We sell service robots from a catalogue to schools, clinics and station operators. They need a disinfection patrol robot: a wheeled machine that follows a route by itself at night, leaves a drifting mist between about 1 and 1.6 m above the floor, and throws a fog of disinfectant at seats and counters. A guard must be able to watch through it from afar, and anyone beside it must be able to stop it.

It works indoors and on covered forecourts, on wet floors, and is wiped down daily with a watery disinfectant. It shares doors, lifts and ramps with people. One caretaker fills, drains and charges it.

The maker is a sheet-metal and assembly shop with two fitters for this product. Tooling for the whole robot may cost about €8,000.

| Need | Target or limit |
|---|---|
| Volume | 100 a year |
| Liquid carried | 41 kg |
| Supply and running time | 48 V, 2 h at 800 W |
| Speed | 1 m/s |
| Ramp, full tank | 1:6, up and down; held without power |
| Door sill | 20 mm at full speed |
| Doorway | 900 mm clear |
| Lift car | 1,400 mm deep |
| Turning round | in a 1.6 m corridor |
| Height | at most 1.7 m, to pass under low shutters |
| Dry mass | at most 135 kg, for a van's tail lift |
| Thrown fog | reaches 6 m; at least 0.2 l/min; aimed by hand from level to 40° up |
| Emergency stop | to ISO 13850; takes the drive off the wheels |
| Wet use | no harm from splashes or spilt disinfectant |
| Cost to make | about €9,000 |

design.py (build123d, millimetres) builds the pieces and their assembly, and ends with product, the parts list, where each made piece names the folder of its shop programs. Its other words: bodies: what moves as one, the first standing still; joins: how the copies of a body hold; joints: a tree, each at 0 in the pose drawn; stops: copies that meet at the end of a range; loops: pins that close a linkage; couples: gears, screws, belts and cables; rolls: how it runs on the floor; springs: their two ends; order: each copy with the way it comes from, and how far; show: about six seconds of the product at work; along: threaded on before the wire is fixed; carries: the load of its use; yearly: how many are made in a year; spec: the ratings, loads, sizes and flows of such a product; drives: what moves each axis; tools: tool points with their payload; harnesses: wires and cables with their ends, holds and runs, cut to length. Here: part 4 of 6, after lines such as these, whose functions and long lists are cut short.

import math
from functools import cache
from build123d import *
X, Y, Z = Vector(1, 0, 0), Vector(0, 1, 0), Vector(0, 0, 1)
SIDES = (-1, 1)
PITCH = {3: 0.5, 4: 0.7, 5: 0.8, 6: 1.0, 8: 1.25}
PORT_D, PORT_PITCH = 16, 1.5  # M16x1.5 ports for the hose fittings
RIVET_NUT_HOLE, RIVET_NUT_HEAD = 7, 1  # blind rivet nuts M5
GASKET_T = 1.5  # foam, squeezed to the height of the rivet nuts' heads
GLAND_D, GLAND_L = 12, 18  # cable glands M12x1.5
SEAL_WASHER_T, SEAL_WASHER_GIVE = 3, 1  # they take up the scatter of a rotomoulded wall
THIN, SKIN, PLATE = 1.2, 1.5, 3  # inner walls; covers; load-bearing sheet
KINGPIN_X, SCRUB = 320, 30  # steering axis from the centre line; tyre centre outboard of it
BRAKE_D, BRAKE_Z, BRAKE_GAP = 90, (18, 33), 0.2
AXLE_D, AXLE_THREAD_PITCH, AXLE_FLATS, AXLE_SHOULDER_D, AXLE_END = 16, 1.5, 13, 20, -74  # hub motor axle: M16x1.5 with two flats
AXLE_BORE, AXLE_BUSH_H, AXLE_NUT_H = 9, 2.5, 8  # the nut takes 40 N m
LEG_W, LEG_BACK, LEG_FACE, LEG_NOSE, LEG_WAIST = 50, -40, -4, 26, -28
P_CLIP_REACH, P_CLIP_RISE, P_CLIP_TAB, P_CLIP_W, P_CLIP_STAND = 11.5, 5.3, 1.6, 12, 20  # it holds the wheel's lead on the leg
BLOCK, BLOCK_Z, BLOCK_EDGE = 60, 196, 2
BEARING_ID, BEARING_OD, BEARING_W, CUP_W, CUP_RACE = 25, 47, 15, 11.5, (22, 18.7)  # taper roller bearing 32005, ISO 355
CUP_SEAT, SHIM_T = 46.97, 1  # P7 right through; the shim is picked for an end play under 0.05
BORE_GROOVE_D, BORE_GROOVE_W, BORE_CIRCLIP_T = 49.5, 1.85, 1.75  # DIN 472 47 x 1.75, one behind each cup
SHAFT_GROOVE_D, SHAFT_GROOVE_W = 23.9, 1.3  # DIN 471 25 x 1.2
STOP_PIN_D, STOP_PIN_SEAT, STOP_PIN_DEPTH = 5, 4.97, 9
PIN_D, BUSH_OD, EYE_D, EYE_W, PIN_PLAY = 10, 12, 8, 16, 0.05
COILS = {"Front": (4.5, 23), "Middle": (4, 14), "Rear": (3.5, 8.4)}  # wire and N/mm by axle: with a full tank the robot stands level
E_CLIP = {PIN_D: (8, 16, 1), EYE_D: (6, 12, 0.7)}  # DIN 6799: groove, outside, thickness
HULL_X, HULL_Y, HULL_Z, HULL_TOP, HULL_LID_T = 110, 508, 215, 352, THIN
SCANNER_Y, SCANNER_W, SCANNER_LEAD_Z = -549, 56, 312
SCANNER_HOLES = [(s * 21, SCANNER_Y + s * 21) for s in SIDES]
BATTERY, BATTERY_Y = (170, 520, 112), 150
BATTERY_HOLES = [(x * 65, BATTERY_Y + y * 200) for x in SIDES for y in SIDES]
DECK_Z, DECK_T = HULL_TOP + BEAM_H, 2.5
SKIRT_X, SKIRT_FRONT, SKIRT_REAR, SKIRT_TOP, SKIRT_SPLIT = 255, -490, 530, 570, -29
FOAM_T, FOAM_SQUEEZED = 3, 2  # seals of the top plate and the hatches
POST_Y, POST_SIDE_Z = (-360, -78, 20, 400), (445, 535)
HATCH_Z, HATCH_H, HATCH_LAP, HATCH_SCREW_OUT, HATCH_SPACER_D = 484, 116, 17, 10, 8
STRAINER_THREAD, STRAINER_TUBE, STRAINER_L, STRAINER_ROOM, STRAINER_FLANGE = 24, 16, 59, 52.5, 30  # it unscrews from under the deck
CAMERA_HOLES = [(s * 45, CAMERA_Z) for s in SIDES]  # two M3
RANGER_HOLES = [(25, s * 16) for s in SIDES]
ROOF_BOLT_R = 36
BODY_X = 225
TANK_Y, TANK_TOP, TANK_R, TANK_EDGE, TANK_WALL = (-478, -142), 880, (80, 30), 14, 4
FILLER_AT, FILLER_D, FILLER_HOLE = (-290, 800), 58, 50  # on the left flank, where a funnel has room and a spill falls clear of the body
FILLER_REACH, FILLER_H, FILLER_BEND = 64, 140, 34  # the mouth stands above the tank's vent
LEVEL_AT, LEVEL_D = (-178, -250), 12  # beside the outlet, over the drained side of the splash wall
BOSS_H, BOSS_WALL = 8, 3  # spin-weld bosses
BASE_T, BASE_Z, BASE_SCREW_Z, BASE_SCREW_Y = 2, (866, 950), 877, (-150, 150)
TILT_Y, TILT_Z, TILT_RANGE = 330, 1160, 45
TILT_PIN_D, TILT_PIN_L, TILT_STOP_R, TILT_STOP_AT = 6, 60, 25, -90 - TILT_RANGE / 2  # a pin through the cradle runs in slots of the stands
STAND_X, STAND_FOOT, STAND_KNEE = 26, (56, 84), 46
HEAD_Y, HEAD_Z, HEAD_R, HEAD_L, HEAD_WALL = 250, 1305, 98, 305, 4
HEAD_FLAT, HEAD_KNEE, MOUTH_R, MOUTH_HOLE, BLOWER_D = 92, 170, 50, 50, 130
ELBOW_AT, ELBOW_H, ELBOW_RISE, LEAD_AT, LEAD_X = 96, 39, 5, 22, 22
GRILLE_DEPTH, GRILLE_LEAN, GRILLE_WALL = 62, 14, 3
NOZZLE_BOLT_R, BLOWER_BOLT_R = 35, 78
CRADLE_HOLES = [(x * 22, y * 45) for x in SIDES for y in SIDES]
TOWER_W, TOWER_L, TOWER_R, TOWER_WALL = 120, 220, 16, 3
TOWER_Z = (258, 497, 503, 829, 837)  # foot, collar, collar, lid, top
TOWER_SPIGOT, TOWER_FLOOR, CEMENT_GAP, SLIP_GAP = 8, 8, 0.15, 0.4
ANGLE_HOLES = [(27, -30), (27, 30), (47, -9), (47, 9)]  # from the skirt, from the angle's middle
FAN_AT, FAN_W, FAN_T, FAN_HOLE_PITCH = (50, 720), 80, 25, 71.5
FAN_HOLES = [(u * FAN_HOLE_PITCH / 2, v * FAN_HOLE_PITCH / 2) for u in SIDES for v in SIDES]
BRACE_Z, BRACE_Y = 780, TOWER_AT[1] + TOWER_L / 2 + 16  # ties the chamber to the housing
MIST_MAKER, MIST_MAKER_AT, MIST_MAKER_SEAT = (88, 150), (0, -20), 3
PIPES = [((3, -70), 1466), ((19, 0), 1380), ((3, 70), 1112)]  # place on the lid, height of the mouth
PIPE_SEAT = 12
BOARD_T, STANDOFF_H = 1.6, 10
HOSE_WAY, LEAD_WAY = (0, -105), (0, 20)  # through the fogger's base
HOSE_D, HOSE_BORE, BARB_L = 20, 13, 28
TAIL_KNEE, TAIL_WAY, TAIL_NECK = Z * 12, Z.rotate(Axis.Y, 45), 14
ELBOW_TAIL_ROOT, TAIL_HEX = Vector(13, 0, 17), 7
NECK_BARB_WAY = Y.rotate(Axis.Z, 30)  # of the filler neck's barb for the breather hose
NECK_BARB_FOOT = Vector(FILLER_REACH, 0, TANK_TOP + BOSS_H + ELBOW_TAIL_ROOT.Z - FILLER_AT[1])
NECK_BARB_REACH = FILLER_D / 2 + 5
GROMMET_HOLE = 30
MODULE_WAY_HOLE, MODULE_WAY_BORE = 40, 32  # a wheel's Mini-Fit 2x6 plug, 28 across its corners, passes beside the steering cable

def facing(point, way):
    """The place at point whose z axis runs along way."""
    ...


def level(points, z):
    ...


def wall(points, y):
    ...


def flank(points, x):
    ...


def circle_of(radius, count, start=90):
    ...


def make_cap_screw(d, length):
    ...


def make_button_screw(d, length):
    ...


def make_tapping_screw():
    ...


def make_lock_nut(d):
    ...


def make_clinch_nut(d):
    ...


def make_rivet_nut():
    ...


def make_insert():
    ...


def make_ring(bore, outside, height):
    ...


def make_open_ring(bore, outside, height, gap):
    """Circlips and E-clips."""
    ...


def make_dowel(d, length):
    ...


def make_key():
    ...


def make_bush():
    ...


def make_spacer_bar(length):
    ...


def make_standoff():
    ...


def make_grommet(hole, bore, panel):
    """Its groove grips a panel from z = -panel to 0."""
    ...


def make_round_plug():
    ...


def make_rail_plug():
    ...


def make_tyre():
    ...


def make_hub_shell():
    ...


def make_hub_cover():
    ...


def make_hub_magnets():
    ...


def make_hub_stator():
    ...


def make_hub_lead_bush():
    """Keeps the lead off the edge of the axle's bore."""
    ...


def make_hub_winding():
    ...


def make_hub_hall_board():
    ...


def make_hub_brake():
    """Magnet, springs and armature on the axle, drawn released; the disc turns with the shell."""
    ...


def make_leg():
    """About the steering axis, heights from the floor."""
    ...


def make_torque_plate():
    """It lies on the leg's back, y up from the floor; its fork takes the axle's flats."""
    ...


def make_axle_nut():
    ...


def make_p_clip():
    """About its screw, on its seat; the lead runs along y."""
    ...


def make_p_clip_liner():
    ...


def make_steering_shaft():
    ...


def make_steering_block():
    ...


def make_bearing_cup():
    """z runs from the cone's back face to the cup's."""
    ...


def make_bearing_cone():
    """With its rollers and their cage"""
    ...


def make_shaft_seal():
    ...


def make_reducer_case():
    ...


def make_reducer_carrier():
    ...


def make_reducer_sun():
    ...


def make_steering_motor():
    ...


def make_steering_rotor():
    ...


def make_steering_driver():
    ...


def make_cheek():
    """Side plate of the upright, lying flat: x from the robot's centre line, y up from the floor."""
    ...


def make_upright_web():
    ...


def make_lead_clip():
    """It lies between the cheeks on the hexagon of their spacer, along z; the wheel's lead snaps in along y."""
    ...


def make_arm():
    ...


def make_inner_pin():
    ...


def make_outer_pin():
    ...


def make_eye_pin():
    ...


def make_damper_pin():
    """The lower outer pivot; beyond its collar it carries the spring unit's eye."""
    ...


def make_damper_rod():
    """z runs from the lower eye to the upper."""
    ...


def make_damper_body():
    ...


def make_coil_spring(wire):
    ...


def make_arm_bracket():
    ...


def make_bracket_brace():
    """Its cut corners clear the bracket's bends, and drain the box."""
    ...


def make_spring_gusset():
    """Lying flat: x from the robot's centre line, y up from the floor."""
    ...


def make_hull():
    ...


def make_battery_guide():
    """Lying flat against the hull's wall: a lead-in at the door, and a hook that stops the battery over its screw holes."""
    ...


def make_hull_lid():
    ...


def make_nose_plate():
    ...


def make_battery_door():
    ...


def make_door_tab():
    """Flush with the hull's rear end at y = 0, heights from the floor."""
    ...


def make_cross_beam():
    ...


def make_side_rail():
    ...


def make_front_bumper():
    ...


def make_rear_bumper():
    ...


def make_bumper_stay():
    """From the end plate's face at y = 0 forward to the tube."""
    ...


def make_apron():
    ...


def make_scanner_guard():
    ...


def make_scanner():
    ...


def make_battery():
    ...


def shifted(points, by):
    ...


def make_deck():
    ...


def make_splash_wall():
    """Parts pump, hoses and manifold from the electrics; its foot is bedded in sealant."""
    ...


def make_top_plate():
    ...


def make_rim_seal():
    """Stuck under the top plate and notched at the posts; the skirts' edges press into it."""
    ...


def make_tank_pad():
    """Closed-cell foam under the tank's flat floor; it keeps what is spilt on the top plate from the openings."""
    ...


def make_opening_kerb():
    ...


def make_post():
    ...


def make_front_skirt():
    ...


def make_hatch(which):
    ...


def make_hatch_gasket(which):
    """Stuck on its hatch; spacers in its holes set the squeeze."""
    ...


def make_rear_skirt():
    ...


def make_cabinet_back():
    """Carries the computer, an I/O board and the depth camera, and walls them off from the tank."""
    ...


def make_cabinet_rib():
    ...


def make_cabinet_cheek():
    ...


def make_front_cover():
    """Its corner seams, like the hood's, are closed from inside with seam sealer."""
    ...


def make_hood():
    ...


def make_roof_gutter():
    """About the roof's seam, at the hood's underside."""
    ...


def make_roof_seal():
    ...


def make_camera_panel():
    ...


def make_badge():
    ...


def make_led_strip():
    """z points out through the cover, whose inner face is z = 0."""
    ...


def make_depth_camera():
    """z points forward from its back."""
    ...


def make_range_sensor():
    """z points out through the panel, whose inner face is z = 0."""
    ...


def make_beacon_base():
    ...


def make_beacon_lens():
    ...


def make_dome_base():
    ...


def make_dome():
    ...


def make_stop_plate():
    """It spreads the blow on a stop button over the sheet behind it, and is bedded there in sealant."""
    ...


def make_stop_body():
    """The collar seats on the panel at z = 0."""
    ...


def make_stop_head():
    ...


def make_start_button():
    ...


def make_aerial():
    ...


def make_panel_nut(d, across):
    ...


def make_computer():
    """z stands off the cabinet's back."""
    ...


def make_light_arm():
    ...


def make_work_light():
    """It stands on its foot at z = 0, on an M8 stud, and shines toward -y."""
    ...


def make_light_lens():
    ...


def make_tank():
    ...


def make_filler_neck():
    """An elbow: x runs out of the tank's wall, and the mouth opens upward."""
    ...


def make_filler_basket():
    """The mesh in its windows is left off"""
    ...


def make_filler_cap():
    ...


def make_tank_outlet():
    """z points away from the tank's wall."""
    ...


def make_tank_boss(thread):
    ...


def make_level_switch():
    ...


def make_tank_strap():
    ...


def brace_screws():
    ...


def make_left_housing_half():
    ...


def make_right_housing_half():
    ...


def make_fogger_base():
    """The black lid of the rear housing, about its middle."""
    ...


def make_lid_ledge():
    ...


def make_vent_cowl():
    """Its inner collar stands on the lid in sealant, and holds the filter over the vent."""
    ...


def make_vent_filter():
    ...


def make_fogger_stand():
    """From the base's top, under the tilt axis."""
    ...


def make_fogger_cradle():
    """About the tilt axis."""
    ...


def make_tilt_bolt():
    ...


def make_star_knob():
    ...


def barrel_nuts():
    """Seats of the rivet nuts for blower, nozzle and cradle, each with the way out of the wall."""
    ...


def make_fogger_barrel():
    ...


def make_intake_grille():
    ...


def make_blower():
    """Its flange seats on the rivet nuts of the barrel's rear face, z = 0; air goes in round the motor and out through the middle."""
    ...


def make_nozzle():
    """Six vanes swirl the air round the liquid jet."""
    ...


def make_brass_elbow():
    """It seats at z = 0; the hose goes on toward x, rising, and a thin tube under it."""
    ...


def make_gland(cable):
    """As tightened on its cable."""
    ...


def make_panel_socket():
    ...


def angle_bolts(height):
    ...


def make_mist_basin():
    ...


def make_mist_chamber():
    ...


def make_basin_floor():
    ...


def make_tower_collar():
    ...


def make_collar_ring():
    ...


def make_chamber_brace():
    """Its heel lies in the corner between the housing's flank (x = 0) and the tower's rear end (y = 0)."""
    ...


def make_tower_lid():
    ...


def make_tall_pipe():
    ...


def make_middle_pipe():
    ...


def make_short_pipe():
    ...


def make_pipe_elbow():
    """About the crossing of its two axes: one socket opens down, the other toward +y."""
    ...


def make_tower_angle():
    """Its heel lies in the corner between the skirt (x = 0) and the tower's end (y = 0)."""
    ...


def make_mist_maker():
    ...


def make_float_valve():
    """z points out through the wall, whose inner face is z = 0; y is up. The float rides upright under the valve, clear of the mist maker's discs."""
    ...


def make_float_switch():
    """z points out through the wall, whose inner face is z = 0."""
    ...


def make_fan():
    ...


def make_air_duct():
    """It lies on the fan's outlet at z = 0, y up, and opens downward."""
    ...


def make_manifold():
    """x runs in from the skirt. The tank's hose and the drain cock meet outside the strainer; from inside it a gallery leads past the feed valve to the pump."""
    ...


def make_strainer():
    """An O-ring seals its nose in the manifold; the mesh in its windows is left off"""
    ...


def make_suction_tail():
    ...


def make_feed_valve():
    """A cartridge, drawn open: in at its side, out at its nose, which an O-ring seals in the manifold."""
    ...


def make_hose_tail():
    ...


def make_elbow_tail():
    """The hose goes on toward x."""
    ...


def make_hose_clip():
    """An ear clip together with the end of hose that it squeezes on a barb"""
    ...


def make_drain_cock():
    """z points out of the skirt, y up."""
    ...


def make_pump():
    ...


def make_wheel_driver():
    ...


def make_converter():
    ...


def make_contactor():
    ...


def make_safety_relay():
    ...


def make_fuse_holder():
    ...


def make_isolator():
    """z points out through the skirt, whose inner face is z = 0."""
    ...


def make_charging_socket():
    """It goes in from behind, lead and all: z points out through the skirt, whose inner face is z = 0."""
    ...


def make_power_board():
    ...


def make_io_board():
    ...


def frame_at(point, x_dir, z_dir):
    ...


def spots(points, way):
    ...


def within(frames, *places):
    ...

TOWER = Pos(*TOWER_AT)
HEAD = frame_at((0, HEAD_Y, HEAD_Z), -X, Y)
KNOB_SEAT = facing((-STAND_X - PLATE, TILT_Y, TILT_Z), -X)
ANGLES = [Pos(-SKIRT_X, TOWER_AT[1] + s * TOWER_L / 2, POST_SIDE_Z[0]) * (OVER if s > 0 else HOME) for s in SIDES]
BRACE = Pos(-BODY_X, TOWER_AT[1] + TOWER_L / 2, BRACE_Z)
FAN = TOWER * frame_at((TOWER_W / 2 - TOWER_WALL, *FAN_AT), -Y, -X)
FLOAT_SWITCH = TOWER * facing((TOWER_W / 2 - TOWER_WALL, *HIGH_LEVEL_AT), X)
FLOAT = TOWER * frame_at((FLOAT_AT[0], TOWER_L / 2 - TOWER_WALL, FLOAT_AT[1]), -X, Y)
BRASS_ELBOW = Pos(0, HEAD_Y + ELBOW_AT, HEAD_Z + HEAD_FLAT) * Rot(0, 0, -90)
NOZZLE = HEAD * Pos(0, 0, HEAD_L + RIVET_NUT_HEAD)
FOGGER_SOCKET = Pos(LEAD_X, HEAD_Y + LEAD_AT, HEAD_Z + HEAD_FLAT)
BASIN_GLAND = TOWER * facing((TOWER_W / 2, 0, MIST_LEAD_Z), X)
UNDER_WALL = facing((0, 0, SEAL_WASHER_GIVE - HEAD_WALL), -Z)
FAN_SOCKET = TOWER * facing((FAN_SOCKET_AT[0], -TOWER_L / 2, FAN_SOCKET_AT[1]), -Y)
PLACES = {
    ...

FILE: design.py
    "Tilt stop pin": spots(flank(shifted(circle_of(TILT_STOP_R, 1, TILT_STOP_AT), (TILT_Y, TILT_Z)), -TILT_PIN_L / 2), X),
    "Tilt bolt": [frame_at((STAND_X + PLATE, TILT_Y, TILT_Z), Y, X)],
    "Knob washer": [KNOB_SEAT],
    "Tilt knob": [KNOB_SEAT * Pos(0, 0, 1.6)],
    "Fogger cradle": [Pos(0, TILT_Y, TILT_Z)],
    "Cradle screw": spots([(x, TILT_Y + y, HEAD_Z - HEAD_FLAT - RIVET_NUT_HEAD - 5) for x, y in CRADLE_HOLES], -Z),
    "Fogger barrel": [HEAD],
    "Barrel rivet nut": within([HEAD], *[facing(*seat) for seat in barrel_nuts()]),
    "Intake grille": [HEAD],
    "Grille screw": within([HEAD], *spots(level(circle_of(BLOWER_BOLT_R, 4, 45), -4 - GRILLE_WALL), -Z)),
    "Blower": [HEAD],
    "Blower gasket": [HEAD * Pos(0, 0, -GASKET_T)],
    "Nozzle gasket": [HEAD * Pos(0, 0, HEAD_L)],
    "Intake filter": [HEAD * facing((0, 0, -4), -Z)],
    "Swirl nozzle": [NOZZLE],
    "Nozzle screw": within([NOZZLE], *spots(level(circle_of(NOZZLE_BOLT_R, 3), 4), Z)),
    "Brass elbow": [BRASS_ELBOW],
    "Elbow washer": [BRASS_ELBOW * UNDER_WALL],
    "Elbow nut": [BRASS_ELBOW * UNDER_WALL * Pos(0, 0, SEAL_WASHER_T)],
    "Base gland": [Pos(*LEAD_WAY, BASE_Z[1])],

    "Gland nut": [facing((*LEAD_WAY, BASE_Z[1] - BASE_T), -Z), BASIN_GLAND * facing((0, 0, -TOWER_WALL), -Z)],
    "Fogger socket": [FOGGER_SOCKET],
    "Fogger socket washer": [FOGGER_SOCKET * UNDER_WALL],
    "Fogger socket nut": [FOGGER_SOCKET * UNDER_WALL * Pos(0, 0, SEAL_WASHER_T)],

    "Mist basin": [TOWER],
    "Basin floor": [TOWER * Pos(0, 0, TOWER_Z[0])],
    "Mist maker": [TOWER * Pos(*MIST_MAKER_AT, TOWER_Z[0] + TOWER_FLOOR - MIST_MAKER_SEAT)],
    "Float valve": [FLOAT],
    "Float valve nut": [FLOAT * Pos(0, 0, TOWER_WALL)],
    "Float switch": [FLOAT_SWITCH],
    "Float switch nut": [FLOAT_SWITCH * Pos(0, 0, TOWER_WALL)],
    "Basin gland": [BASIN_GLAND],
    "Tower angle": ANGLES,
    "Angle screw": within(ANGLES, *spots([(-x, -PLATE, z) for x, z in ANGLE_HOLES], -Y)),
    "Angle nut": within(ANGLES, *spots([(-x, TOWER_WALL, z) for x, z in ANGLE_HOLES], Y)),
    "Tower screw": spots([(-SKIRT_X - PLATE, y, POST_SIDE_Z[0]) for y in POST_Y[:2]], -X),
    "Tower collar": [TOWER * Pos(0, 0, TOWER_Z[1])],
    "Mist chamber": [TOWER],
    "Collar O-ring": [TOWER * Pos(0, 0, TOWER_Z[2] + TOWER_SPIGOT / 2)],
    "Chamber brace": [BRACE],
    "Brace bolt": within([TOWER], *spots(wall(angle_bolts(BRACE_Z)[:2], TOWER_L / 2 + PLATE), Y)),
    "Brace nut": within([TOWER], *spots(wall(angle_bolts(BRACE_Z)[:2], TOWER_L / 2 - TOWER_WALL), -Y)),
    "Brace screw": spots(flank(brace_screws(), -BODY_X - PLATE), -X),
    "Mist fan": [FAN],
    "Fan screw": within([FAN], *spots(level(FAN_HOLES, -TOWER_WALL), -Z)),
    "Air duct": [FAN * Pos(0, 0, FAN_T)],
    "Duct insert": within([FAN], *spots(level(FAN_HOLES, FAN_T), -Z)),
    "Fan socket": [FAN_SOCKET],
    "Fan socket nut": [FAN_SOCKET * facing((0, 0, -TOWER_WALL), -Z)],
    "Tower lid": [TOWER * Pos(0, 0, TOWER_Z[3])],
    **{name: [TOWER * Pos(*at, TOWER_Z[4] - PIPE_SEAT)] for name, (at, _) in zip(("Tall pipe", "Middle pipe", "Short pipe"), PIPES)},
    "Pipe elbow": [TOWER * Pos(*at, z) for at, z in PIPES],
}
ELBOW_WAY = X.rotate(Axis.Y, -ELBOW_RISE)
BARBS = {  # piece, copy, root and way of each hose barb
    "drain": ("Tank outlet", 1, Z * 5, Z), "suction": ("Suction tail", 1, Z * TAIL_HEX, Z), "pump in": ("Pump", 1, Vector(0, -50, 26), -Y), "pump out": ("Pump", 1, Vector(0, -30, 50), Z),
    "manifold in": ("Elbow tail", 1, ELBOW_TAIL_ROOT, X), "manifold out": ("Hose tail", 1, TAIL_KNEE + TAIL_WAY * TAIL_NECK, TAIL_WAY), "basin": ("Float valve", 1, Z * 12, Z),
    "breather": ("Elbow tail", 2, ELBOW_TAIL_ROOT, X), "neck": ("Filler neck", 1, NECK_BARB_FOOT + NECK_BARB_WAY * NECK_BARB_REACH, NECK_BARB_WAY),
    "fogger": ("Brass elbow", 1, Z * ELBOW_H + ELBOW_WAY * 16, ELBOW_WAY)}
PLACES["Hose clip"] = [PLACES[name][k - 1] * facing(root, way) for name, k, root, way in BARBS.values()]


def copies(name, piece):
    return [place * piece for place in PLACES[name]]


if __name__ == "__main__":
    assembly = Compound(children=[
        *copies("Hull", make_hull()),  # Hull
        *copies("Hull lid", make_hull_lid()),  # Hull lid
        *copies("Arm bracket", make_arm_bracket()),  # Arm bracket
        *copies("Bracket brace", make_bracket_brace()),  # Bracket brace
        *copies("Spring gusset", make_spring_gusset()),  # Spring gusset
        *copies("Cross beam", make_cross_beam()),  # Cross beam
        *copies("Side rail", make_side_rail()),  # Side rail
        *copies("Rail plug", make_rail_plug()),  # Rail plug
        *copies("Nose plate", make_nose_plate()),  # Nose plate
        *copies("Battery door", make_battery_door()),  # Battery door
        *copies("Door tab", make_door_tab()),  # Door tab
        *copies("Battery guide", make_battery_guide()),  # Battery guide
        *copies("End plate screw", make_button_screw(5, 10)),  # End plate screw
        *copies("End plate nut", make_clinch_nut(5)),  # End plate nut
        *copies("Bumper nut", make_clinch_nut(6)),  # Bumper nut
        *copies("Nose nut", make_clinch_nut(4)),  # Nose nut
        *copies("Battery", make_battery()),  # Battery
        *copies("Battery screw", make_button_screw(6, 10)),  # Battery screw
        *copies("Apron", make_apron()),  # Apron
        *copies("Apron screw", make_button_screw(4, 8)),  # Apron screw
        *copies("Scanner guard", make_scanner_guard()),  # Scanner guard
        *copies("Guard screw", make_button_screw(4, 10)),  # Guard screw
        *copies("Laser scanner", make_scanner()),  # Laser scanner
        *copies("Scanner screw", make_button_screw(3, 8)),  # Scanner screw
        *copies("Front bumper", make_front_bumper()),  # Front bumper
        *copies("Rear bumper", make_rear_bumper()),  # Rear bumper
        *copies("Bumper stay", make_bumper_stay()),  # Bumper stay
        *copies("Bumper plug", make_round_plug()),  # Bumper plug
        *copies("Bumper screw", make_button_screw(6, 14)),  # Bumper screw
        *copies("Suspension arm", make_arm()),  # Suspension arm
        *copies("Arm bush", make_bush()),  # Arm bush
        *copies("Inner pin", make_inner_pin()),  # Inner pin
        *copies("Inner pin clip", make_open_ring(*E_CLIP[PIN_D], 6.5)),  # Inner pin clip
        *copies("Outer pin", make_outer_pin()),  # Outer pin
        *copies("Damper pin", make_damper_pin()),  # Damper pin
        *copies("Outer pin clip", make_open_ring(*E_CLIP[PIN_D], 6.5)),  # Outer pin clip
        *copies("Damper pin clip", make_open_ring(*E_CLIP[EYE_D], 5.2)),  # Damper pin clip
        *copies("Eye pin", make_eye_pin()),  # Eye pin
        *copies("Eye pin clip", make_open_ring(*E_CLIP[EYE_D], 5.2)),  # Eye pin clip
        *copies("Front damper body", make_damper_body()),  # Front damper body
        *copies("Front damper rod", make_damper_rod()),  # Front damper rod
        *copies("Front coil spring", make_coil_spring(COILS["Front"][0])),  # Front coil spring
        *copies("Middle damper body", make_damper_body()),  # Middle damper body
        *copies("Middle damper rod", make_damper_rod()),  # Middle damper rod
        *copies("Middle coil spring", make_coil_spring(COILS["Middle"][0])),  # Middle coil spring
        *copies("Rear damper body", make_damper_body()),  # Rear damper body
        *copies("Rear damper rod", make_damper_rod()),  # Rear damper rod
        *copies("Rear coil spring", make_coil_spring(COILS["Rear"][0])),  # Rear coil spring
        *copies("Upright cheek", make_cheek()),  # Upright cheek
        *copies("Upright web", make_upright_web()),  # Upright web
        *copies("Cheek spacer", make_spacer_bar(BLOCK)),  # Cheek spacer
        *copies("Lead clip", make_lead_clip()),  # Lead clip
        *copies("Cheek screw", make_button_screw(6, 14)),  # Cheek screw
        *copies("Steering block", make_steering_block()),  # Steering block
        *copies("Stop pin", make_dowel(STOP_PIN_D, 16)),  # Stop pin
        *copies("Bearing outer ring", make_bearing_cup()),  # Bearing outer ring
        *copies("Bearing inner ring", make_bearing_cone()),  # Bearing inner ring
        *copies("Bearing shim", make_ring(BEARING_ID, 35, SHIM_T)),  # Bearing shim
        *copies("Bore circlip", make_open_ring(41, BORE_GROOVE_D, BORE_CIRCLIP_T, 10)),  # Bore circlip
        *copies("Shaft seal", make_shaft_seal()),  # Shaft seal
        *copies("Steering shaft", make_steering_shaft()),  # Steering shaft
        *copies("Shaft circlip", make_open_ring(SHAFT_GROOVE_D, 30, 1.2, 3)),  # Shaft circlip
        *copies("Shaft key", make_key()),  # Shaft key
        *copies("Flange screw", make_cap_screw(5, 14)),  # Flange screw
        *copies("Reducer case", make_reducer_case()),  # Reducer case
        *copies("Reducer carrier", make_reducer_carrier()),  # Reducer carrier
        *copies("Reducer sun", make_reducer_sun()),  # Reducer sun
        *copies("Steering motor", make_steering_motor()),  # Steering motor
        *copies("Steering rotor", make_steering_rotor()),  # Steering rotor
        *copies("Steering driver", make_steering_driver()),  # Steering driver
        *copies("Motor screw", make_cap_screw(5, 65)),  # Motor screw
        *copies("Wheel leg", make_leg()),  # Wheel leg
        *copies("Torque plate", make_torque_plate()),  # Torque plate
        *copies("Torque plate screw", make_cap_screw(5, 14)),  # Torque plate screw
        *copies("Axle nut", make_axle_nut()),  # Axle nut
        *copies("P-clip spacer", make_ring(5.3, 10, P_CLIP_STAND)),  # P-clip spacer
        *copies("P-clip", make_p_clip()),  # P-clip
        *copies("P-clip liner", make_p_clip_liner()),  # P-clip liner
        *copies("P-clip screw", make_cap_screw(5, 35)),  # P-clip screw
        *copies("Tyre", make_tyre()),  # Tyre
        *copies("Hub shell", make_hub_shell()),  # Hub shell
        *copies("Hub cover", make_hub_cover()),  # Hub cover
        *copies("Hub magnets", make_hub_magnets()),  # Hub magnets
        *copies("Hub stator", make_hub_stator()),  # Hub stator
        *copies("Hub lead bush", make_hub_lead_bush()),  # Hub lead bush
        *copies("Hub winding", make_hub_winding()),  # Hub winding
        *copies("Hub Hall board", make_hub_hall_board()),  # Hub Hall board
        *copies("Hub brake", make_hub_brake()),  # Hub brake
        *copies("Hub brake disc", make_ring(36, BRAKE_D - 3, 3)),  # Hub brake disc
        *copies("Hub cover bearing", make_ring(AXLE_SHOULDER_D + 0.04, 37, 9)),  # Hub cover bearing
        *copies("Hub shell bearing", make_ring(12.04, 28, 8)),  # Hub shell bearing
        *copies("Deck", make_deck()),  # Deck
        *copies("Deck grommet", make_grommet(GROMMET_HOLE, 24, DECK_T)),  # Deck grommet
        *copies("Module grommet", make_grommet(MODULE_WAY_HOLE, MODULE_WAY_BORE, DECK_T)),  # Module grommet
        *copies("Hull grommet", make_grommet(GROMMET_HOLE, 24, HULL_LID_T)),  # Hull grommet
        *copies("Post", make_post()),  # Post
        *copies("Rail screw", make_cap_screw(6, 16)),  # Rail screw
        *copies("Front post screw", make_button_screw(6, 14)),  # Front post screw
        *copies("Wheel driver", make_wheel_driver()),  # Wheel driver
        *copies("Pump", make_pump()),  # Pump
        *copies("Converter", make_converter()),  # Converter
        *copies("Contactor", make_contactor()),  # Contactor
        *copies("Safety relay", make_safety_relay()),  # Safety relay
        *copies("Main fuse", make_fuse_holder()),  # Main fuse
        *copies("Unit screw", make_button_screw(4, 10)),  # Unit screw
        *copies("Unit nut", make_clinch_nut(4)),  # Unit nut
        *copies("Splash wall", make_splash_wall()),  # Splash wall
        *copies("Splash wall screw", make_button_screw(4, 8)),  # Splash wall screw
        *copies("Splash wall grommet", make_grommet(GROMMET_HOLE, 24, THIN)),  # Splash wall grommet
        *copies("Board standoff", make_standoff()),  # Board standoff
        *copies("Board screw", make_button_screw(3, 8)),  # Board screw
        *copies("Power board", make_power_board()),  # Power board
        *copies("IO board", make_io_board()),  # IO board
        *copies("Front skirt", make_front_skirt()),  # Front skirt
        *copies("Rear skirt", make_rear_skirt()),  # Rear skirt
        *copies("Service hatch", make_hatch("service")),  # Service hatch
        *copies("Service hatch gasket", make_hatch_gasket("service")),  # Service hatch gasket
        *copies("Fuse hatch", make_hatch("fuse")),  # Fuse hatch
        *copies("Fuse hatch gasket", make_hatch_gasket("fuse")),  # Fuse hatch gasket
        *copies("Hatch screw", make_button_screw(4, 10)),  # Hatch screw
        *copies("Hatch spacer", make_ring(4.3, HATCH_SPACER_D, FOAM_SQUEEZED)),  # Hatch spacer
        *copies("Hatch nut", make_clinch_nut(4)),  # Hatch nut
        *copies("Skirt screw", make_button_screw(6, 14)),  # Skirt screw
        *copies("Isolator", make_isolator()),  # Isolator
        *copies("Isolator nut", make_panel_nut(22, 28)),  # Isolator nut
        *copies("Charging socket", make_charging_socket()),  # Charging socket
        *copies("Charging socket nut", make_panel_nut(PORT_D, 22)),  # Charging socket nut
        *copies("Start button", make_start_button()),  # Start button
        *copies("Start button nut", make_panel_nut(22, 28)),  # Start button nut
        *copies("Manifold", make_manifold()),  # Manifold
        *copies("Manifold screw", make_button_screw(5, 16)),  # Manifold screw
        *copies("Strainer", make_strainer()),  # Strainer
        *copies("Suction tail", make_suction_tail()),  # Suction tail
        *copies("Feed valve", make_feed_valve()),  # Feed valve
        *copies("Hose tail", make_hose_tail()),  # Hose tail
        *copies("Elbow tail", make_elbow_tail()),  # Elbow tail
        *copies("Hose clip", make_hose_clip()),  # Hose clip
        *copies("Drain cock", make_drain_cock()),  # Drain cock
        *copies("Top plate", make_top_plate()),  # Top plate
        *copies("Rim seal", make_rim_seal()),  # Rim seal
        *copies("Tank pad", make_tank_pad()),  # Tank pad
        *copies("Opening kerb", make_opening_kerb()),  # Opening kerb
        *copies("Top plate screw", make_button_screw(6, 14)),  # Top plate screw
        *copies("Light arm", make_light_arm()),  # Light arm
        *copies("Light arm screw", make_cap_screw(6, 20)),  # Light arm screw
        *copies("Light arm nut", make_clinch_nut(6)),  # Light arm nut
        *copies("Work light", make_work_light()),  # Work light
        *copies("Work light lens", make_light_lens()),  # Work light lens
        *copies("Light nut", make_lock_nut(8)),  # Light nut
        *copies("Cabinet back", make_cabinet_back()),  # Cabinet back
        *copies("Cabinet rib", make_cabinet_rib()),  # Cabinet rib
        *copies("Cabinet cheek", make_cabinet_cheek()),  # Cabinet cheek
        *copies("Cabinet screw", make_button_screw(6, 14)),  # Cabinet screw
        *copies("Computer", make_computer()),  # Computer
        *copies("Computer screw", make_button_screw(4, 10)),  # Computer screw
        *copies("Cabinet nut", make_clinch_nut(4)),  # Cabinet nut
        *copies("Cover nut", make_clinch_nut(5)),  # Cover nut
        *copies("Depth camera", make_depth_camera()),  # Depth camera
        *copies("Camera screw", make_button_screw(3, 8)),  # Camera screw
        *copies("Camera panel", make_camera_panel()),  # Camera panel
        *copies("Panel screw", make_button_screw(4, 8)),  # Panel screw
        *copies("Range sensor", make_range_sensor()),  # Range sensor
        *copies("Sensor screw", make_button_screw(3, 8)),  # Sensor screw
        *copies("Front cover", make_front_cover()),  # Front cover
        *copies("Cover screw", make_button_screw(5, 10)),  # Cover screw
        *copies("Cover edge screw", make_button_screw(3, 8)),  # Cover edge screw
        *copies("LED strip", make_led_strip()),  # LED strip
        *copies("Badge", make_badge()),  # Badge
        *copies("Hood", make_hood()),  # Hood
        *copies("Roof gutter", make_roof_gutter()),  # Roof gutter
        *copies("Roof seal", make_roof_seal()),  # Roof seal
        *copies("Hood screw", make_button_screw(5, 10)),  # Hood screw
        *copies("Beacon base", make_beacon_base()),  # Beacon base
        *copies("Beacon lens", make_beacon_lens()),  # Beacon lens
        *copies("Dome camera", make_dome_base()),  # Dome camera
        *copies("Camera dome", make_dome()),  # Camera dome
        *copies("Roof screw", make_button_screw(4, 10)),  # Roof screw
        *copies("Stop plate", make_stop_plate()),  # Stop plate
        *copies("Emergency stop button body", make_stop_body()),  # Emergency stop button body
        *copies("Emergency stop button head", make_stop_head()),  # Emergency stop button head
        *copies("Emergency stop button nut", make_panel_nut(22, 28)),  # Emergency stop button nut
        *copies("Aerial", make_aerial()),  # Aerial
        *copies("Aerial nut", make_panel_nut(GLAND_D, 17)),  # Aerial nut
        *copies("Tank", make_tank()),  # Tank
        *copies("Filler neck", make_filler_neck()),  # Filler neck
        *copies("Filler cap", make_filler_cap()),  # Filler cap
        *copies("Filler basket", make_filler_basket()),  # Filler basket
        *copies("Breather boss", make_tank_boss(PORT_D)),  # Breather boss
        *copies("Tank outlet", make_tank_outlet()),  # Tank outlet
        *copies("Level boss", make_tank_boss(LEVEL_D)),  # Level boss
        *copies("Level switch", make_level_switch()),  # Level switch
        *copies("Tank strap", make_tank_strap()),  # Tank strap
        *copies("Strap screw", make_button_screw(4, 8)),  # Strap screw
        *copies("Left housing half", make_left_housing_half()),  # Left housing half
        *copies("Right housing half", make_right_housing_half()),  # Right housing half
        *copies("Housing nut", make_clinch_nut(4)),  # Housing nut
        *copies("Housing screw", make_button_screw(4, 8)),  # Housing screw
        *copies("Top plate nut", make_clinch_nut(4)),  # Top plate nut
        *copies("Fogger base", make_fogger_base()),  # Fogger base
        *copies("Lid ledge", make_lid_ledge()),  # Lid ledge
        *copies("Base screw", make_button_screw(4, 8)),  # Base screw
        *copies("Base grommet", make_grommet(GROMMET_HOLE, HOSE_D, BASE_T)),  # Base grommet
        *copies("Vent cowl", make_vent_cowl()),  # Vent cowl
        *copies("Vent filter", make_vent_filter()),  # Vent filter
        *copies("Cowl screw", make_tapping_screw()),  # Cowl screw
        *copies("Fogger stand", make_fogger_stand()),  # Fogger stand
        *copies("Stand screw", make_button_screw(4, 12)),  # Stand screw
        *copies("Stand nut", make_lock_nut(4)),  # Stand nut
        *copies("Stand spacer", make_spacer_bar(2 * STAND_X)),  # Stand spacer
        *copies("Stand spacer screw", make_button_screw(6, 14)),  # Stand spacer screw
        *copies("Friction washer", make_ring(8.4, 40, 2)),  # Friction washer
        *copies("Neck friction washer", make_ring(11.4, 40, 2)),  # Neck friction washer
        *copies("Tilt stop pin", make_dowel(TILT_PIN_D, TILT_PIN_L)),  # Tilt stop pin
        *copies("Knob washer", make_ring(8.4, 16, 1.6)),  # Knob washer
        *copies("Tilt bolt", make_tilt_bolt()),  # Tilt bolt
        *copies("Tilt knob", make_star_knob()),  # Tilt knob
        *copies("Fogger cradle", make_fogger_cradle()),  # Fogger cradle
        *copies("Cradle screw", make_button_screw(5, 20)),  # Cradle screw
        *copies("Fogger barrel", make_fogger_barrel()),  # Fogger barrel
        *copies("Barrel rivet nut", make_rivet_nut()),  # Barrel rivet nut
        *copies("Intake grille", make_intake_grille()),  # Intake grille
        *copies("Grille screw", make_cap_screw(5, 25)),  # Grille screw
        *copies("Blower", make_blower()),  # Blower
        *copies("Blower gasket", make_ring(BLOWER_D + 1, 145, GASKET_T)),  # Blower gasket
        *copies("Nozzle gasket", make_ring(MOUTH_HOLE, 59, GASKET_T)),  # Nozzle gasket
        *copies("Intake filter", make_ring(70, BLOWER_D, 15)),  # Intake filter
        *copies("Swirl nozzle", make_nozzle()),  # Swirl nozzle
        *copies("Nozzle screw", make_button_screw(5, 20)),  # Nozzle screw
        *copies("Brass elbow", make_brass_elbow()),  # Brass elbow
        *copies("Elbow washer", make_ring(PORT_D, 24, SEAL_WASHER_T)),  # Elbow washer
        *copies("Elbow nut", make_panel_nut(PORT_D, 22)),  # Elbow nut
        *copies("Base gland", make_gland(6.4)),  # Base gland
        *copies("Gland nut", make_panel_nut(GLAND_D, 17)),  # Gland nut
        *copies("Fogger socket", make_panel_socket()),  # Fogger socket
        *copies("Fogger socket washer", make_ring(GLAND_D, 19, SEAL_WASHER_T)),  # Fogger socket washer
        *copies("Fogger socket nut", make_panel_nut(GLAND_D, 17)),  # Fogger socket nut
        *copies("Mist basin", make_mist_basin()),  # Mist basin
        *copies("Basin floor", make_basin_floor()),  # Basin floor
        *copies("Mist maker", make_mist_maker()),  # Mist maker
        *copies("Float valve", make_float_valve()),  # Float valve
        *copies("Float valve nut", make_panel_nut(PORT_D, 22)),  # Float valve nut
        *copies("Float switch", make_float_switch()),  # Float switch
        *copies("Float switch nut", make_panel_nut(GLAND_D, 17)),  # Float switch nut
        *copies("Basin gland", make_gland(5.1)),  # Basin gland
        *copies("Tower angle", make_tower_angle()),  # Tower angle
        *copies("Angle screw", make_button_screw(4, 12)),  # Angle screw
        *copies("Angle nut", make_lock_nut(4)),  # Angle nut
        *copies("Tower screw", make_button_screw(6, 14)),  # Tower screw
        *copies("Tower collar", make_tower_collar()),  # Tower collar
        *copies("Mist chamber", make_mist_chamber()),  # Mist chamber
        *copies("Collar O-ring", make_collar_ring()),  # Collar O-ring
        *copies("Chamber brace", make_chamber_brace()),  # Chamber brace
        *copies("Brace bolt", make_button_screw(4, 12)),  # Brace bolt
        *copies("Brace nut", make_lock_nut(4)),  # Brace nut
        *copies("Brace screw", make_button_screw(4, 8)),  # Brace screw
        *copies("Mist fan", make_fan()),  # Mist fan
        *copies("Fan screw", make_cap_screw(4, 35)),  # Fan screw
        *copies("Air duct", make_air_duct()),  # Air duct
        *copies("Duct insert", make_insert()),  # Duct insert
        *copies("Fan socket", make_panel_socket()),  # Fan socket
        *copies("Fan socket nut", make_panel_nut(GLAND_D, 17)),  # Fan socket nut
        *copies("Tower lid", make_tower_lid()),  # Tower lid
        *copies("Tall pipe", make_tall_pipe()),  # Tall pipe
        *copies("Middle pipe", make_middle_pipe()),  # Middle pipe
        *copies("Short pipe", make_short_pipe()),  # Short pipe
        *copies("Pipe elbow", make_pipe_elbow()),  # Pipe elbow
    ])


# ======== Pieces
STEEL, SHEET, BILLET, STAINLESS = "mild steel S235", "aluminium 5052-H32", "aluminium 6061-T6", "stainless steel 303"
STRONG_STEEL, PIN_STEEL = "structural steel S355", "alloy steel 42CrMo4"
BLACK, WHITE, BLUE, ANODISED = "black paint", "white paint", "#14466e plastic", "black anodised"
HUB_MOTOR = "hub motor wheel 6.5 inch, 48 V 200 W, 5 N m rated, 15 N m peak, spring-applied brake 6 N m, Hall sensors and 4096-step encoder, axle nut with locking patch, IP65"
ACTUATOR = ("servo actuator 48 V, 60 mm: brushless motor 0.42 N m, two-stage planetary reducer 40:1, 15 N m rated, 25 N m peak, "
            "hollow output 18 mm, multi-turn absolute encoder and CAN driver, IP65")
KINGPIN_BEARING, P_CLIP = "taper roller bearing 32005 X, ISO 355, bore 25, outside 47, width 15", "rubber-lined steel P-clip for a 6 mm lead, 12 wide, M5 hole"
SPRING_UNITS = {axle: f"coil-over damper, 150 mm between 8 mm eyes, 40 mm stroke, spring {rate} N/mm, free length 103" for axle, (_, rate) in COILS.items()}
WORK_LIGHT, BEACON, DOME_CAMERA = "LED work light 12 V 18 W, M8 socket", "LED warning beacon 12 V 5 W, red", "pan-tilt dome camera 5 V 2.5 W, USB"
STOP_BUTTON = "emergency stop button 22 mm, low 40 mm head, twist release, 2 NC"


def made(folder, material, finish):
    return {"folder": folder, "material": material, "finish": finish}


def standard(name):
    return {"bought": name}


def unit(name, material, finish, grams, threads=None):
    return {"bought": name, "material": material, "finish": finish, "grams": grams, **({"threads": threads} if threads else {})}


def tapped(d, points, way, depth, pitch=None):
    return [{"male": False, "d": d, "pitch": pitch or PITCH[d], "from": list(p), "to": list(Vector(p) + way * depth)} for p in points]


def stud(d, pitch, z0, z1):
    return [{"male": True, "d": d, "pitch": pitch, "from": [0, 0, z0], "to": [0, 0, z1]}]


def circlip(name, grams):
    return unit(name, "spring steel", "blackened steel", grams)


def grommet(size, grams=3):
    return unit(f"rubber grommet {size}", "rubber EPDM", "black rubber", grams)


def sealing_washer(d):
    return unit(f"sealing washer M{d} x {SEAL_WASHER_T}", "rubber EPDM", "black rubber", 1)


def panel_nut(d, pitch):
    return unit(f"panel nut M{d}x{pitch}", "PA6", "black plastic", 3, tapped(d, [(0, 0, 0)], Z, 5, pitch))


def spacer_bar(length):
    return unit(f"hexagon standoff M6 x {length}", "aluminium", ANODISED, 12, [t for s in SIDES for t in tapped(6, [(0, 0, s * length / 2)], -s * Z, 15)])


PIECES = {
    "Hull": made("hull", STEEL, BLACK),
    "Hull lid": made("hull_lid", STEEL, BLACK),
    "Arm bracket": made("arm_bracket", STRONG_STEEL, BLACK),
    "Bracket brace": made("bracket_brace", STEEL, BLACK),
    "Spring gusset": made("spring_gusset", STEEL, BLACK),
    "Cross beam": made("cross_beam", STEEL, BLACK),
    "Side rail": made("side_rail", STEEL, BLACK),
    "Rail plug": unit("ribbed tube plug 30 x 20", "LDPE", "black plastic", 4),
    "Nose plate": made("nose_plate", STEEL, BLACK),
    "Battery door": made("battery_door", STEEL, BLACK),
    "Door tab": made("door_tab", STEEL, BLACK),
    "Battery guide": made("battery_guide", STEEL, BLACK),
    "End plate screw": standard("ISO7380 M5x10 with thread lock"),
    "End plate nut": standard("CLINCH M5"),
    "Bumper nut": standard("CLINCH M6"),
    "Nose nut": standard("CLINCH M4"),
    "Battery": unit("lithium-ion battery 48 V 40 Ah, 60 A, with BMS protection, thermistor, CAN, handle and a charge port fused at 10 A", "aluminium", "blue plastic", 14000, tapped(6, level(shifted(BATTERY_HOLES, (0, -BATTERY_Y)), 0), Z, 10)),
    "Battery screw": standard("ISO7380 M6x10 with thread lock"),
    "Apron": made("apron", SHEET, WHITE),
    "Apron screw": standard("ISO7380 M4x8 with thread lock"),
    "Scanner guard": made("scanner_guard", "PA12", "white plastic"),
    "Guard screw": standard("ISO7380 M4x10 with thread lock"),
    "Laser scanner": unit("2D laser scanner, lidar 40 m, 5 V 2 W, USB", "PC", "black plastic", 110, tapped(3, level(shifted(SCANNER_HOLES, (0, -SCANNER_Y)), 0), Z, 7)),
    "Scanner screw": standard("ISO7380 M3x8 with locking patch"),
    "Front bumper": made("front_bumper", STEEL, BLACK),
    "Rear bumper": made("rear_bumper", STEEL, BLACK),
    "Bumper stay": made("bumper_stay", STRONG_STEEL, BLACK),
    "Bumper plug": unit("ribbed rubber tube plug 42", "rubber EPDM", "black rubber", 10),
    "Bumper screw": standard("ISO7380 M6x14 with thread lock"),
    "Suspension arm": made("arm", BILLET, ANODISED),
    "Arm bush": unit("flanged plain bush 10 x 12 x 10, flange 18, plastic", "acetal (POM)", "dark grey plastic", 1),
    "Inner pin": made("inner_pin", PIN_STEEL, "nickel"),
    "Inner pin clip": standard("DIN6799 8"),
    "Outer pin": made("outer_pin", PIN_STEEL, "nickel"),
    "Damper pin": made("damper_pin", PIN_STEEL, "nickel"),
    "Outer pin clip": standard("DIN6799 8"),
    "Damper pin clip": standard("DIN6799 6"),
    "Eye pin": made("eye_pin", STAINLESS, "stainless steel"),
    "Eye pin clip": standard("DIN6799 6"),
    **{f"{axle} damper body": unit(name, "aluminium", ANODISED, 90) for axle, name in SPRING_UNITS.items()},
    **{f"{axle} damper rod": unit(name, "steel", "blackened steel", 80) for axle, name in SPRING_UNITS.items()},
    **{f"{axle} coil spring": unit(name, "spring steel", "chrome", grams) for (axle, name), grams in zip(SPRING_UNITS.items(), (114, 90, 69))},
    "Upright cheek": made("cheek", BILLET, ANODISED),
    "Upright web": made("upright_web", BILLET, ANODISED),
    "Cheek spacer": spacer_bar(BLOCK),
    "Lead clip": made("lead_clip", "PA12", "black plastic"),
    "Cheek screw": standard("ISO7380 M6x14 with thread lock"),
    "Steering block": made("steering_block", BILLET, ANODISED),
    "Stop pin": unit("hardened dowel pin ISO 8734 5 m6 x 16, stainless C1", "stainless steel 420", "stainless steel", 2.4),
    "Bearing outer ring": unit(KINGPIN_BEARING, "bearing steel 100Cr6", "ground steel", 36),
    "Bearing inner ring": unit(KINGPIN_BEARING, "bearing steel 100Cr6", "ground steel", 74),
    "Bearing shim": unit("shim ring 25 x 35 x 1, steel, DIN 988", "steel", "steel", 3.7),
    "Bore circlip": circlip("retaining ring for bores DIN 472 47 x 1.75", 7),
    "Shaft seal": unit("shaft seal 32 x 47 x 7, DIN 3760 A", "rubber NBR", "black rubber", 12),
    "Steering shaft": made("steering_shaft", "steel C45", "blackened steel"),
    "Shaft circlip": circlip("retaining ring for shafts DIN 471 25 x 1.2", 2),
    "Shaft key": unit("parallel key DIN 6885 A 6 x 6 x 20", "steel", "steel", 5),
    "Flange screw": standard("ISO4762 M5x14 with thread lock"),
    "Reducer case": unit(ACTUATOR, "steel", "blackened steel", 450),
    "Reducer carrier": unit(ACTUATOR, "steel", "steel", 330),
    "Reducer sun": unit(ACTUATOR, "steel", "steel", 3),
    "Steering motor": unit(ACTUATOR, "aluminium", BLACK, 300),
    "Steering rotor": unit(ACTUATOR, "steel", "steel", 90),
    "Steering driver": unit(ACTUATOR, "FR4", "green plastic", 12),
    "Motor screw": standard("ISO4762 M5x65 with thread lock"),
    "Wheel leg": made("leg", BILLET, ANODISED),
    "Torque plate": made("torque_plate", STRONG_STEEL, "blackened steel"),
    "Torque plate screw": standard("ISO4762 M5x14 with thread lock"),
    "Axle nut": unit(HUB_MOTOR, "steel", "zinc steel", 18, tapped(AXLE_D, [(0, 0, 0)], Z, AXLE_NUT_H, AXLE_THREAD_PITCH)),  # it comes on the lead, behind the plug
    "P-clip spacer": unit("aluminium round spacer M5 x 20, plain, outside 10", "aluminium", ANODISED, 3),
    "P-clip": unit(P_CLIP, "steel", "zinc steel", 4.4),
    "P-clip liner": unit(P_CLIP, "rubber EPDM", "black rubber", 0.7),
    "P-clip screw": standard("ISO4762 M5x35 with thread lock"),
    "Tyre": unit(HUB_MOTOR, "rubber NR", "black rubber", 520),
    "Hub shell": unit(HUB_MOTOR, "aluminium", BLACK, 440),
    "Hub cover": unit(HUB_MOTOR, "aluminium", BLACK, 150),
    "Hub magnets": unit(HUB_MOTOR, "steel", "nickel", 400),
    "Hub stator": unit(HUB_MOTOR, "steel", "steel", 880, stud(AXLE_D, AXLE_THREAD_PITCH, LEG_WAIST - SCRUB - 3, AXLE_END)),
    "Hub lead bush": unit(HUB_MOTOR, "rubber EPDM", "black rubber", 1),
    "Hub winding": unit(HUB_MOTOR, "copper", "copper", 340),
    "Hub Hall board": unit(HUB_MOTOR, "FR4", "green plastic", 5),
    "Hub brake": unit(HUB_MOTOR, "steel", "steel", 490),
    "Hub brake disc": unit(HUB_MOTOR, "steel", "blackened steel", 75),
    "Hub cover bearing": unit(HUB_MOTOR, "steel", "steel", 36),
    "Hub shell bearing": unit(HUB_MOTOR, "steel", "steel", 22),
    "Deck": made("deck", SHEET, BLACK),
    "Deck grommet": grommet("30 x 24 x 2.5"),
    "Module grommet": grommet("40 x 32 x 2.5", 5),
    "Hull grommet": grommet("30 x 24 x 1.2"),
    "Post": made("post", BILLET, "aluminium"),
    "Rail screw": standard("ISO4762 M6x16 with thread lock"),
    "Front post screw": standard("ISO7380 M6x14 with thread lock"),
    "Wheel driver": unit("dual hub motor servo driver 48 V, 2 x 15 A, 30 A peak, CAN, safe torque off, two brake outputs", "aluminium", ANODISED, 420),
    "Pump": unit("diaphragm metering pump 12 V 10 W, 30 to 250 ml/min", "PP", "grey plastic", 380),
    "Converter": unit("DC-DC converter 48 V to 12 V, 10 A 120 W", "aluminium", "aluminium", 290),
    "Contactor": unit("DC contactor 48 V 100 A with precharge and mirror contact, coil 12 V 4 W", "PBT-GF30", "black plastic", 330),
    "Safety relay": unit("two-channel safety relay 12 V 2 W, 2 NO, cross-fault detection, monitored start, on a screw-down rail", "PA6", "yellow plastic", 190),
    "Main fuse": unit("bolt-down fuse 60 A 58 V in its holder", "PA6-GF30", "black plastic", 60),
    "Unit screw": standard("ISO7380 M4x10 with thread lock"),
    "Unit nut": standard("CLINCH M4"),
    "Splash wall": made("splash_wall", SHEET, BLACK),
    "Splash wall screw": standard("ISO7380 M4x8 with thread lock"),
    "Splash wall grommet": grommet("30 x 24 x 1.2"),
    "Board standoff": unit("hexagon standoff M3 x 10, male and female", "brass", "brass", 2, tapped(3, [(0, 0, STANDOFF_H)], -Z, 7) + stud(3, PITCH[3], 0, -6)),
    "Board screw": standard("ISO7380 M3x8 with locking patch"),
    "Power board": made("power_board", "FR4", "green plastic"),
    "IO board": made("io_board", "FR4", "green plastic"),
    "Front skirt": made("front_skirt", SHEET, WHITE),
    "Rear skirt": made("rear_skirt", SHEET, WHITE),
    "Service hatch": made("hatch", SHEET, WHITE),
    "Service hatch gasket": made("hatch_gasket", "foam", "black rubber"),
    "Fuse hatch": made("fuse_hatch", SHEET, WHITE),
    "Fuse hatch gasket": made("fuse_hatch_gasket", "foam", "black rubber"),
    "Hatch screw": standard("ISO7380 M4x10 with locking patch"),
    "Hatch spacer": unit("aluminium round spacer M4 x 2, plain, outside 8", "aluminium", "aluminium", 0.2),
    "Hatch nut": standard("CLINCH M4"),
    "Skirt screw": standard("ISO7380 M6x14 with thread lock"),
    "Isolator": unit("battery isolator switch 48 V 100 A", "PA6-GF30", "red plastic", 110, stud(22, 1.5, 0, 14)),
    "Isolator nut": panel_nut(22, 1.5),

    "Charging socket": unit("rear-mounting panel socket M12 power, M16x1.5 thread with O-ring, 3 shrouded female contacts, 63 V 12 A", "brass", "nickel", 24, stud(PORT_D, PORT_PITCH, 0, 12)),
    "Charging socket nut": panel_nut(PORT_D, PORT_PITCH),
    "Start button": unit("flush piezo push button 22 mm, 1 NO, IP68", "aluminium", "aluminium", 25, stud(22, 1, 0, -13)),
    "Start button nut": panel_nut(22, 1),
    "Manifold": made("manifold", "PVC", "white plastic"),
    "Manifold screw": standard("ISO7380 M5x16 stainless with locking patch"),
    "Strainer": unit("screw-in strainer M24x1.5, 0.3 mm stainless mesh, EPDM seals", "PP", "black plastic", 12, stud(STRAINER_THREAD, PORT_PITCH, 0, -12)),
    "Suction tail": unit("straight hose tail M16x1.5 for 13 mm hose, with EPDM seal", "PP", "black plastic", 6, stud(PORT_D, PORT_PITCH, 0, -12)),
    "Feed valve": unit("cartridge solenoid valve M16x1.5, normally closed, direct acting, 48 V 5 W, EPDM seals, IP65", "PP", "black plastic", 110, stud(PORT_D, PORT_PITCH, 0, -12)),
    "Hose tail": unit("45 degree hose tail M16x1.5 for 13 mm hose, adjustable, with lock nut and EPDM seal", "PP", "black plastic", 6, stud(PORT_D, PORT_PITCH, 0, -12)),
    "Elbow tail": unit("elbow hose tail M16x1.5 for 13 mm hose, adjustable, with lock nut and EPDM seal", "PP", "black plastic", 11, stud(PORT_D, PORT_PITCH, 0, -12)),
    "Hose clip": unit("stainless ear clip 21 mm, on its hose's end", "rubber", "black rubber", 9),
    "Drain cock": unit("drain cock, ball valve M16x1.5, adjustable, with lock nut and EPDM seal", "brass", "brass", 110, stud(PORT_D, PORT_PITCH, 0, -12)),
    "Top plate": made("top_plate", SHEET, WHITE),
    "Rim seal": unit("self-adhesive closed-cell EPDM foam strip 6 x 3, 3 m", "foam", "black rubber", 7),
    "Tank pad": made("tank_pad", "foam", "black rubber"),
    "Opening kerb": unit("self-adhesive closed-cell EPDM foam strip 10 x 10, 1.9 m", "foam", "black rubber", 25),
    "Top plate screw": standard("ISO7380 M6x14 with thread lock"),
    "Light arm": made("light_arm", STRONG_STEEL, BLACK),
    "Light arm screw": standard("ISO4762 M6x20 with thread lock"),
    "Light arm nut": standard("CLINCH M6"),
    "Work light": unit(WORK_LIGHT, "aluminium", BLACK, 310, stud(8, PITCH[8], 0, -20)),
    "Work light lens": unit(WORK_LIGHT, "PC", "#c8c8d0 plastic", 20),
    "Light nut": standard("ISO7040 M8"),
    "Cabinet back": made("cabinet_back", SHEET, WHITE),
    "Cabinet rib": made("cabinet_rib", SHEET, WHITE),
    "Cabinet cheek": made("cabinet_cheek", SHEET, WHITE),
    "Cabinet screw": standard("ISO7380 M6x14 with thread lock"),
    "Computer": unit("fanless computer 12 V 25 W with CAN, USB, Ethernet, Wi-Fi and 4G", "aluminium", ANODISED, 900),
    "Computer screw": standard("ISO7380 M4x10 with thread lock"),
    "Cabinet nut": standard("CLINCH M4"),
    "Cover nut": standard("CLINCH M5"),
    "Depth camera": unit("depth camera 5 V 2.5 W, USB", "PC", "dark grey plastic", 260, tapped(3, [(x, 0, 0) for x, _ in CAMERA_HOLES], Z, 7)),
    "Camera screw": standard("ISO7380 M3x8 with locking patch"),
    "Camera panel": made("camera_panel", SHEET, WHITE),
    "Panel screw": standard("ISO7380 M4x8 with thread lock"),
    "Range sensor": unit("infrared range sensor 5 V 0.2 W", "ABS", "black plastic", 10, tapped(3, level(RANGER_HOLES, 0), -Z, 6)),
    "Sensor screw": standard("ISO7380 M3x8 with locking patch"),
    "Front cover": made("front_cover", SHEET, WHITE),
    "Cover screw": standard("ISO7380 M5x10 with thread lock"),
    "Cover edge screw": standard("ISO7380 M3x8 with thread lock"),
    "LED strip": unit("LED light bar 12 V 4 W, violet-blue, self-adhesive flange", "PC", "#9a7cff plastic", 60),
    "Badge": made("badge", "acrylic", "white plastic"),
    "Hood": made("hood", SHEET, WHITE),
    "Roof gutter": made("roof_gutter", SHEET, WHITE),
    "Roof seal": unit("self-adhesive closed-cell EPDM foam strip 10 x 4, 0.35 m", "foam", "black rubber", 2),
    "Hood screw": standard("ISO7380 M5x10 with thread lock"),
    "Beacon base": unit(BEACON, "ABS", "#e8d8d4 plastic", 200, tapped(4, level(circle_of(ROOF_BOLT_R, 3), 0), Z, 10)),
    "Beacon lens": unit(BEACON, "PC", "#e8102c plastic", 110),
    "Dome camera": unit(DOME_CAMERA, "aluminium", WHITE, 380, tapped(4, level(circle_of(ROOF_BOLT_R, 3), 0), Z, 10)),
    "Camera dome": unit(DOME_CAMERA, "PC", "#2a2428 plastic", 60),
    "Roof screw": standard("ISO7380 M4x10 with locking patch"),
    "Stop plate": made("stop_plate", SHEET, "yellow paint"),
    "Emergency stop button body": unit(STOP_BUTTON, "PA6", "grey plastic", 35, stud(22, 1.5, 0, -13)),
    "Emergency stop button head": unit(STOP_BUTTON, "PA6", "red plastic", 14),
    "Emergency stop button nut": panel_nut(22, 1.5),
    "Aerial": unit("puck aerial for Wi-Fi and 4G, IP67, with coax lead", "ABS", "black plastic", 50, stud(GLAND_D, 1, 0, -10)),
    "Aerial nut": panel_nut(GLAND_D, 1),
    "Tank": made("tank", "HDPE", "white plastic"),
    "Filler neck": unit("weld-on elbow filler neck 58 mm, with a barb for a 13 mm breather hose", "HDPE", "white plastic", 185,
                        [{"male": True, "d": FILLER_D, "pitch": 4, "from": [FILLER_REACH, 0, FILLER_H], "to": [FILLER_REACH, 0, FILLER_H - 20]}]),
    "Filler cap": unit("vented filler cap 58 mm with seal", "HDPE", "black plastic", 25, tapped(FILLER_D, [(0, 0, -16)], Z, 16, 4)),
    "Filler basket": unit("lift-out basket strainer for a 58 mm filler neck, 1 mm mesh", "PP", "black plastic", 8),
    "Breather boss": unit("spin-weld boss M16x1.5", "HDPE", "white plastic", 4, tapped(PORT_D, [(0, 0, BOSS_H)], -Z, BOSS_H + TANK_WALL, PORT_PITCH)),
    "Tank outlet": unit("spin-weld outlet for 13 mm hose", "HDPE", "white plastic", 4),
    "Level boss": unit("spin-weld boss M12x1", "HDPE", "white plastic", 3, tapped(LEVEL_D, [(0, 0, BOSS_H)], -Z, BOSS_H + TANK_WALL, 1)),
    "Level switch": unit("optical level switch 5 V, M12, with sealing ring and three-pole socket", "PP", "black plastic", 12, stud(LEVEL_D, 1, 0, -10)),
    "Tank strap": unit("webbing strap 20 mm with cam buckle", "fabric", "#f0602a plastic", 70),
    "Strap screw": standard("ISO7380 M4x8 with thread lock"),
    "Left housing half": made("left_housing_half", SHEET, WHITE),
    "Right housing half": made("right_housing_half", SHEET, WHITE),
    "Housing nut": standard("CLINCH M4"),
    "Housing screw": standard("ISO7380 M4x8 with thread lock"),
    "Top plate nut": standard("CLINCH M4"),
    "Fogger base": made("fogger_base", SHEET, BLACK),
    "Lid ledge": made("lid_ledge", SHEET, BLACK),
    "Base screw": standard("ISO7380 M4x8 with thread lock"),
    "Base grommet": grommet("30 x 20 x 2"),
    "Vent cowl": made("vent_cowl", "PA12", "black plastic"),
    "Vent filter": unit("open-cell foam air filter disc 90 x 10", "foam", "dark grey plastic", 3),
    "Cowl screw": standard("TAPPING 3.5x13"),
    "Fogger stand": made("fogger_stand", SHEET, BLACK),
    "Stand screw": standard("ISO7380 M4x12"),
    "Stand nut": standard("ISO10511 M4"),
    "Stand spacer": spacer_bar(2 * STAND_X),
    "Stand spacer screw": standard("ISO7380 M6x14 with thread lock"),
    "Friction washer": unit("friction washer 8.4 x 40 x 2", "rubber EPDM", "black rubber", 3),
    "Neck friction washer": unit("friction washer 11.4 x 40 x 2", "rubber EPDM", "black rubber", 3),
    "Tilt stop pin": standard("ISO2338 6x60 stainless"),
    "Knob washer": standard("ISO7089 M8 stainless"),
    "Tilt bolt": unit("carriage bolt DIN 603 M8 x 70", "stainless steel 304", "stainless steel", 34, stud(8, PITCH[8], -48, -70)),
    "Tilt knob": unit("star knob 40, M8 threaded bush, DIN 6336", "PA6-GF30", "black plastic", 20, tapped(8, [(0, 0, 0)], Z, 14)),
    "Fogger cradle": made("fogger_cradle", "ASA", "black plastic"),
    "Cradle screw": standard("ISO7380 M5x20 stainless with locking patch"),
    "Fogger barrel": made("fogger_barrel", "HDPE", BLUE),
    "Barrel rivet nut": unit("blind rivet nut M5, flat head, sheet 3-5.5, stainless", "stainless steel 304", "stainless steel", 2.2, tapped(5, [(0, 0, -9)], -Z, 5.5)),
    "Intake grille": made("intake_grille", "PA12", BLUE),
    "Grille screw": standard("ISO4762 M5x25 stainless with locking patch"),
    "Blower": unit("brushless two-stage blower 48 V 350 W with driver, PWM input", "aluminium", "aluminium", 1100),
    "Blower gasket": unit("self-adhesive closed-cell EPDM foam gasket 131 x 145 x 1.5", "foam", "black rubber", 1),
    "Nozzle gasket": unit("self-adhesive closed-cell EPDM foam gasket 50 x 59 x 1.5", "foam", "black rubber", 0.3),
    "Intake filter": unit("open-cell foam air filter ring 130 x 70 x 15", "foam", "dark grey plastic", 8),
    "Swirl nozzle": made("nozzle", "PA12", "black plastic"),
    "Nozzle screw": standard("ISO7380 M5x20 stainless with locking patch"),
    "Brass elbow": unit("elbow hose fitting M16x1.5 with check valve", "brass", "brass", 90, stud(PORT_D, PORT_PITCH, 0, -12)),
    "Elbow washer": sealing_washer(PORT_D),
    "Elbow nut": panel_nut(PORT_D, PORT_PITCH),
    "Base gland": unit("cable gland M12x1.5, 3 to 6.5 mm", "PA6", "black plastic", 5, stud(GLAND_D, 1.5, 0, -10)),
    "Gland nut": panel_nut(GLAND_D, 1.5),
    "Fogger socket": unit("panel socket M12 power, 3 poles, 63 V 12 A", "brass", "nickel", 14, stud(GLAND_D, 1, 0, -10)),
    "Fogger socket washer": sealing_washer(GLAND_D),
    "Fogger socket nut": panel_nut(GLAND_D, 1),
    "Mist basin": made("mist_basin", "PVC", "white plastic"),
    "Basin floor": made("basin_floor", "PVC", "white plastic"),
    "Mist maker": unit("ultrasonic mist maker, six discs, 48 V 150 W, with dry-run cut-out", "stainless steel 304", "stainless steel", 1000),
    "Float valve": unit("upright float valve M16x1.5 with sealing washer", "PP", "white plastic", 45, stud(PORT_D, PORT_PITCH, 0, 12)),
    "Float valve nut": panel_nut(PORT_D, PORT_PITCH),
    "Float switch": unit("side-mounted float switch M12, opens on rise, 100 V 0.5 A, with sealing washer", "PP", "white plastic", 15, stud(GLAND_D, 1.5, 0, 13)),
    "Float switch nut": panel_nut(GLAND_D, 1.5),
    "Basin gland": unit("cable gland M12x1.5, 3 to 6.5 mm", "PA6", "black plastic", 5, stud(GLAND_D, 1.5, 0, -10)),
    "Tower angle": made("tower_angle", SHEET, WHITE),
    "Angle screw": standard("ISO7380 M4x12 stainless with thread sealant"),
    "Angle nut": standard("ISO10511 M4 stainless"),
    "Tower screw": standard("ISO7380 M6x14 with thread lock"),
    "Tower collar": made("tower_collar", "PVC", "black plastic"),
    "Mist chamber": made("mist_chamber", "PVC", "white plastic"),
    "Collar O-ring": unit("ring of 3 mm closed-cell EPDM foam cord, 195 bore, laid round the collar", "foam", "black rubber", 2),
    "Chamber brace": made("chamber_brace", SHEET, WHITE),
    "Brace bolt": standard("ISO7380 M4x12 stainless"),
    "Brace nut": standard("ISO10511 M4 stainless"),
    "Brace screw": standard("ISO7380 M4x8 with thread lock"),
    "Mist fan": unit("fan 80 x 25, 12 V 3 W, IP68, with potted lead", "PBT-GF30", "black plastic", 90),
    "Fan screw": standard("ISO4762 M4x35 stainless with locking patch"),
    "Air duct": made("air_duct", "PA12", "white plastic"),
    "Duct insert": standard("INSERT M4x8 stainless"),
    "Fan socket": unit("panel socket M8, 3 poles, M12x1 thread, IP67, back potted over its solder joints", "PA6", "black plastic", 8, stud(GLAND_D, 1, 0, -10)),
    "Fan socket nut": panel_nut(GLAND_D, 1),
    "Tower lid": made("tower_lid", "PVC", "black plastic"),
    "Tall pipe": made("tall_pipe", "PVC", "white plastic"),
    "Middle pipe": made("middle_pipe", "PVC", "white plastic"),
    "Short pipe": made("short_pipe", "PVC", "white plastic"),
    "Pipe elbow": unit("PVC elbow 90 degrees, DN50 sockets", "PVC", "white plastic", 95),
}
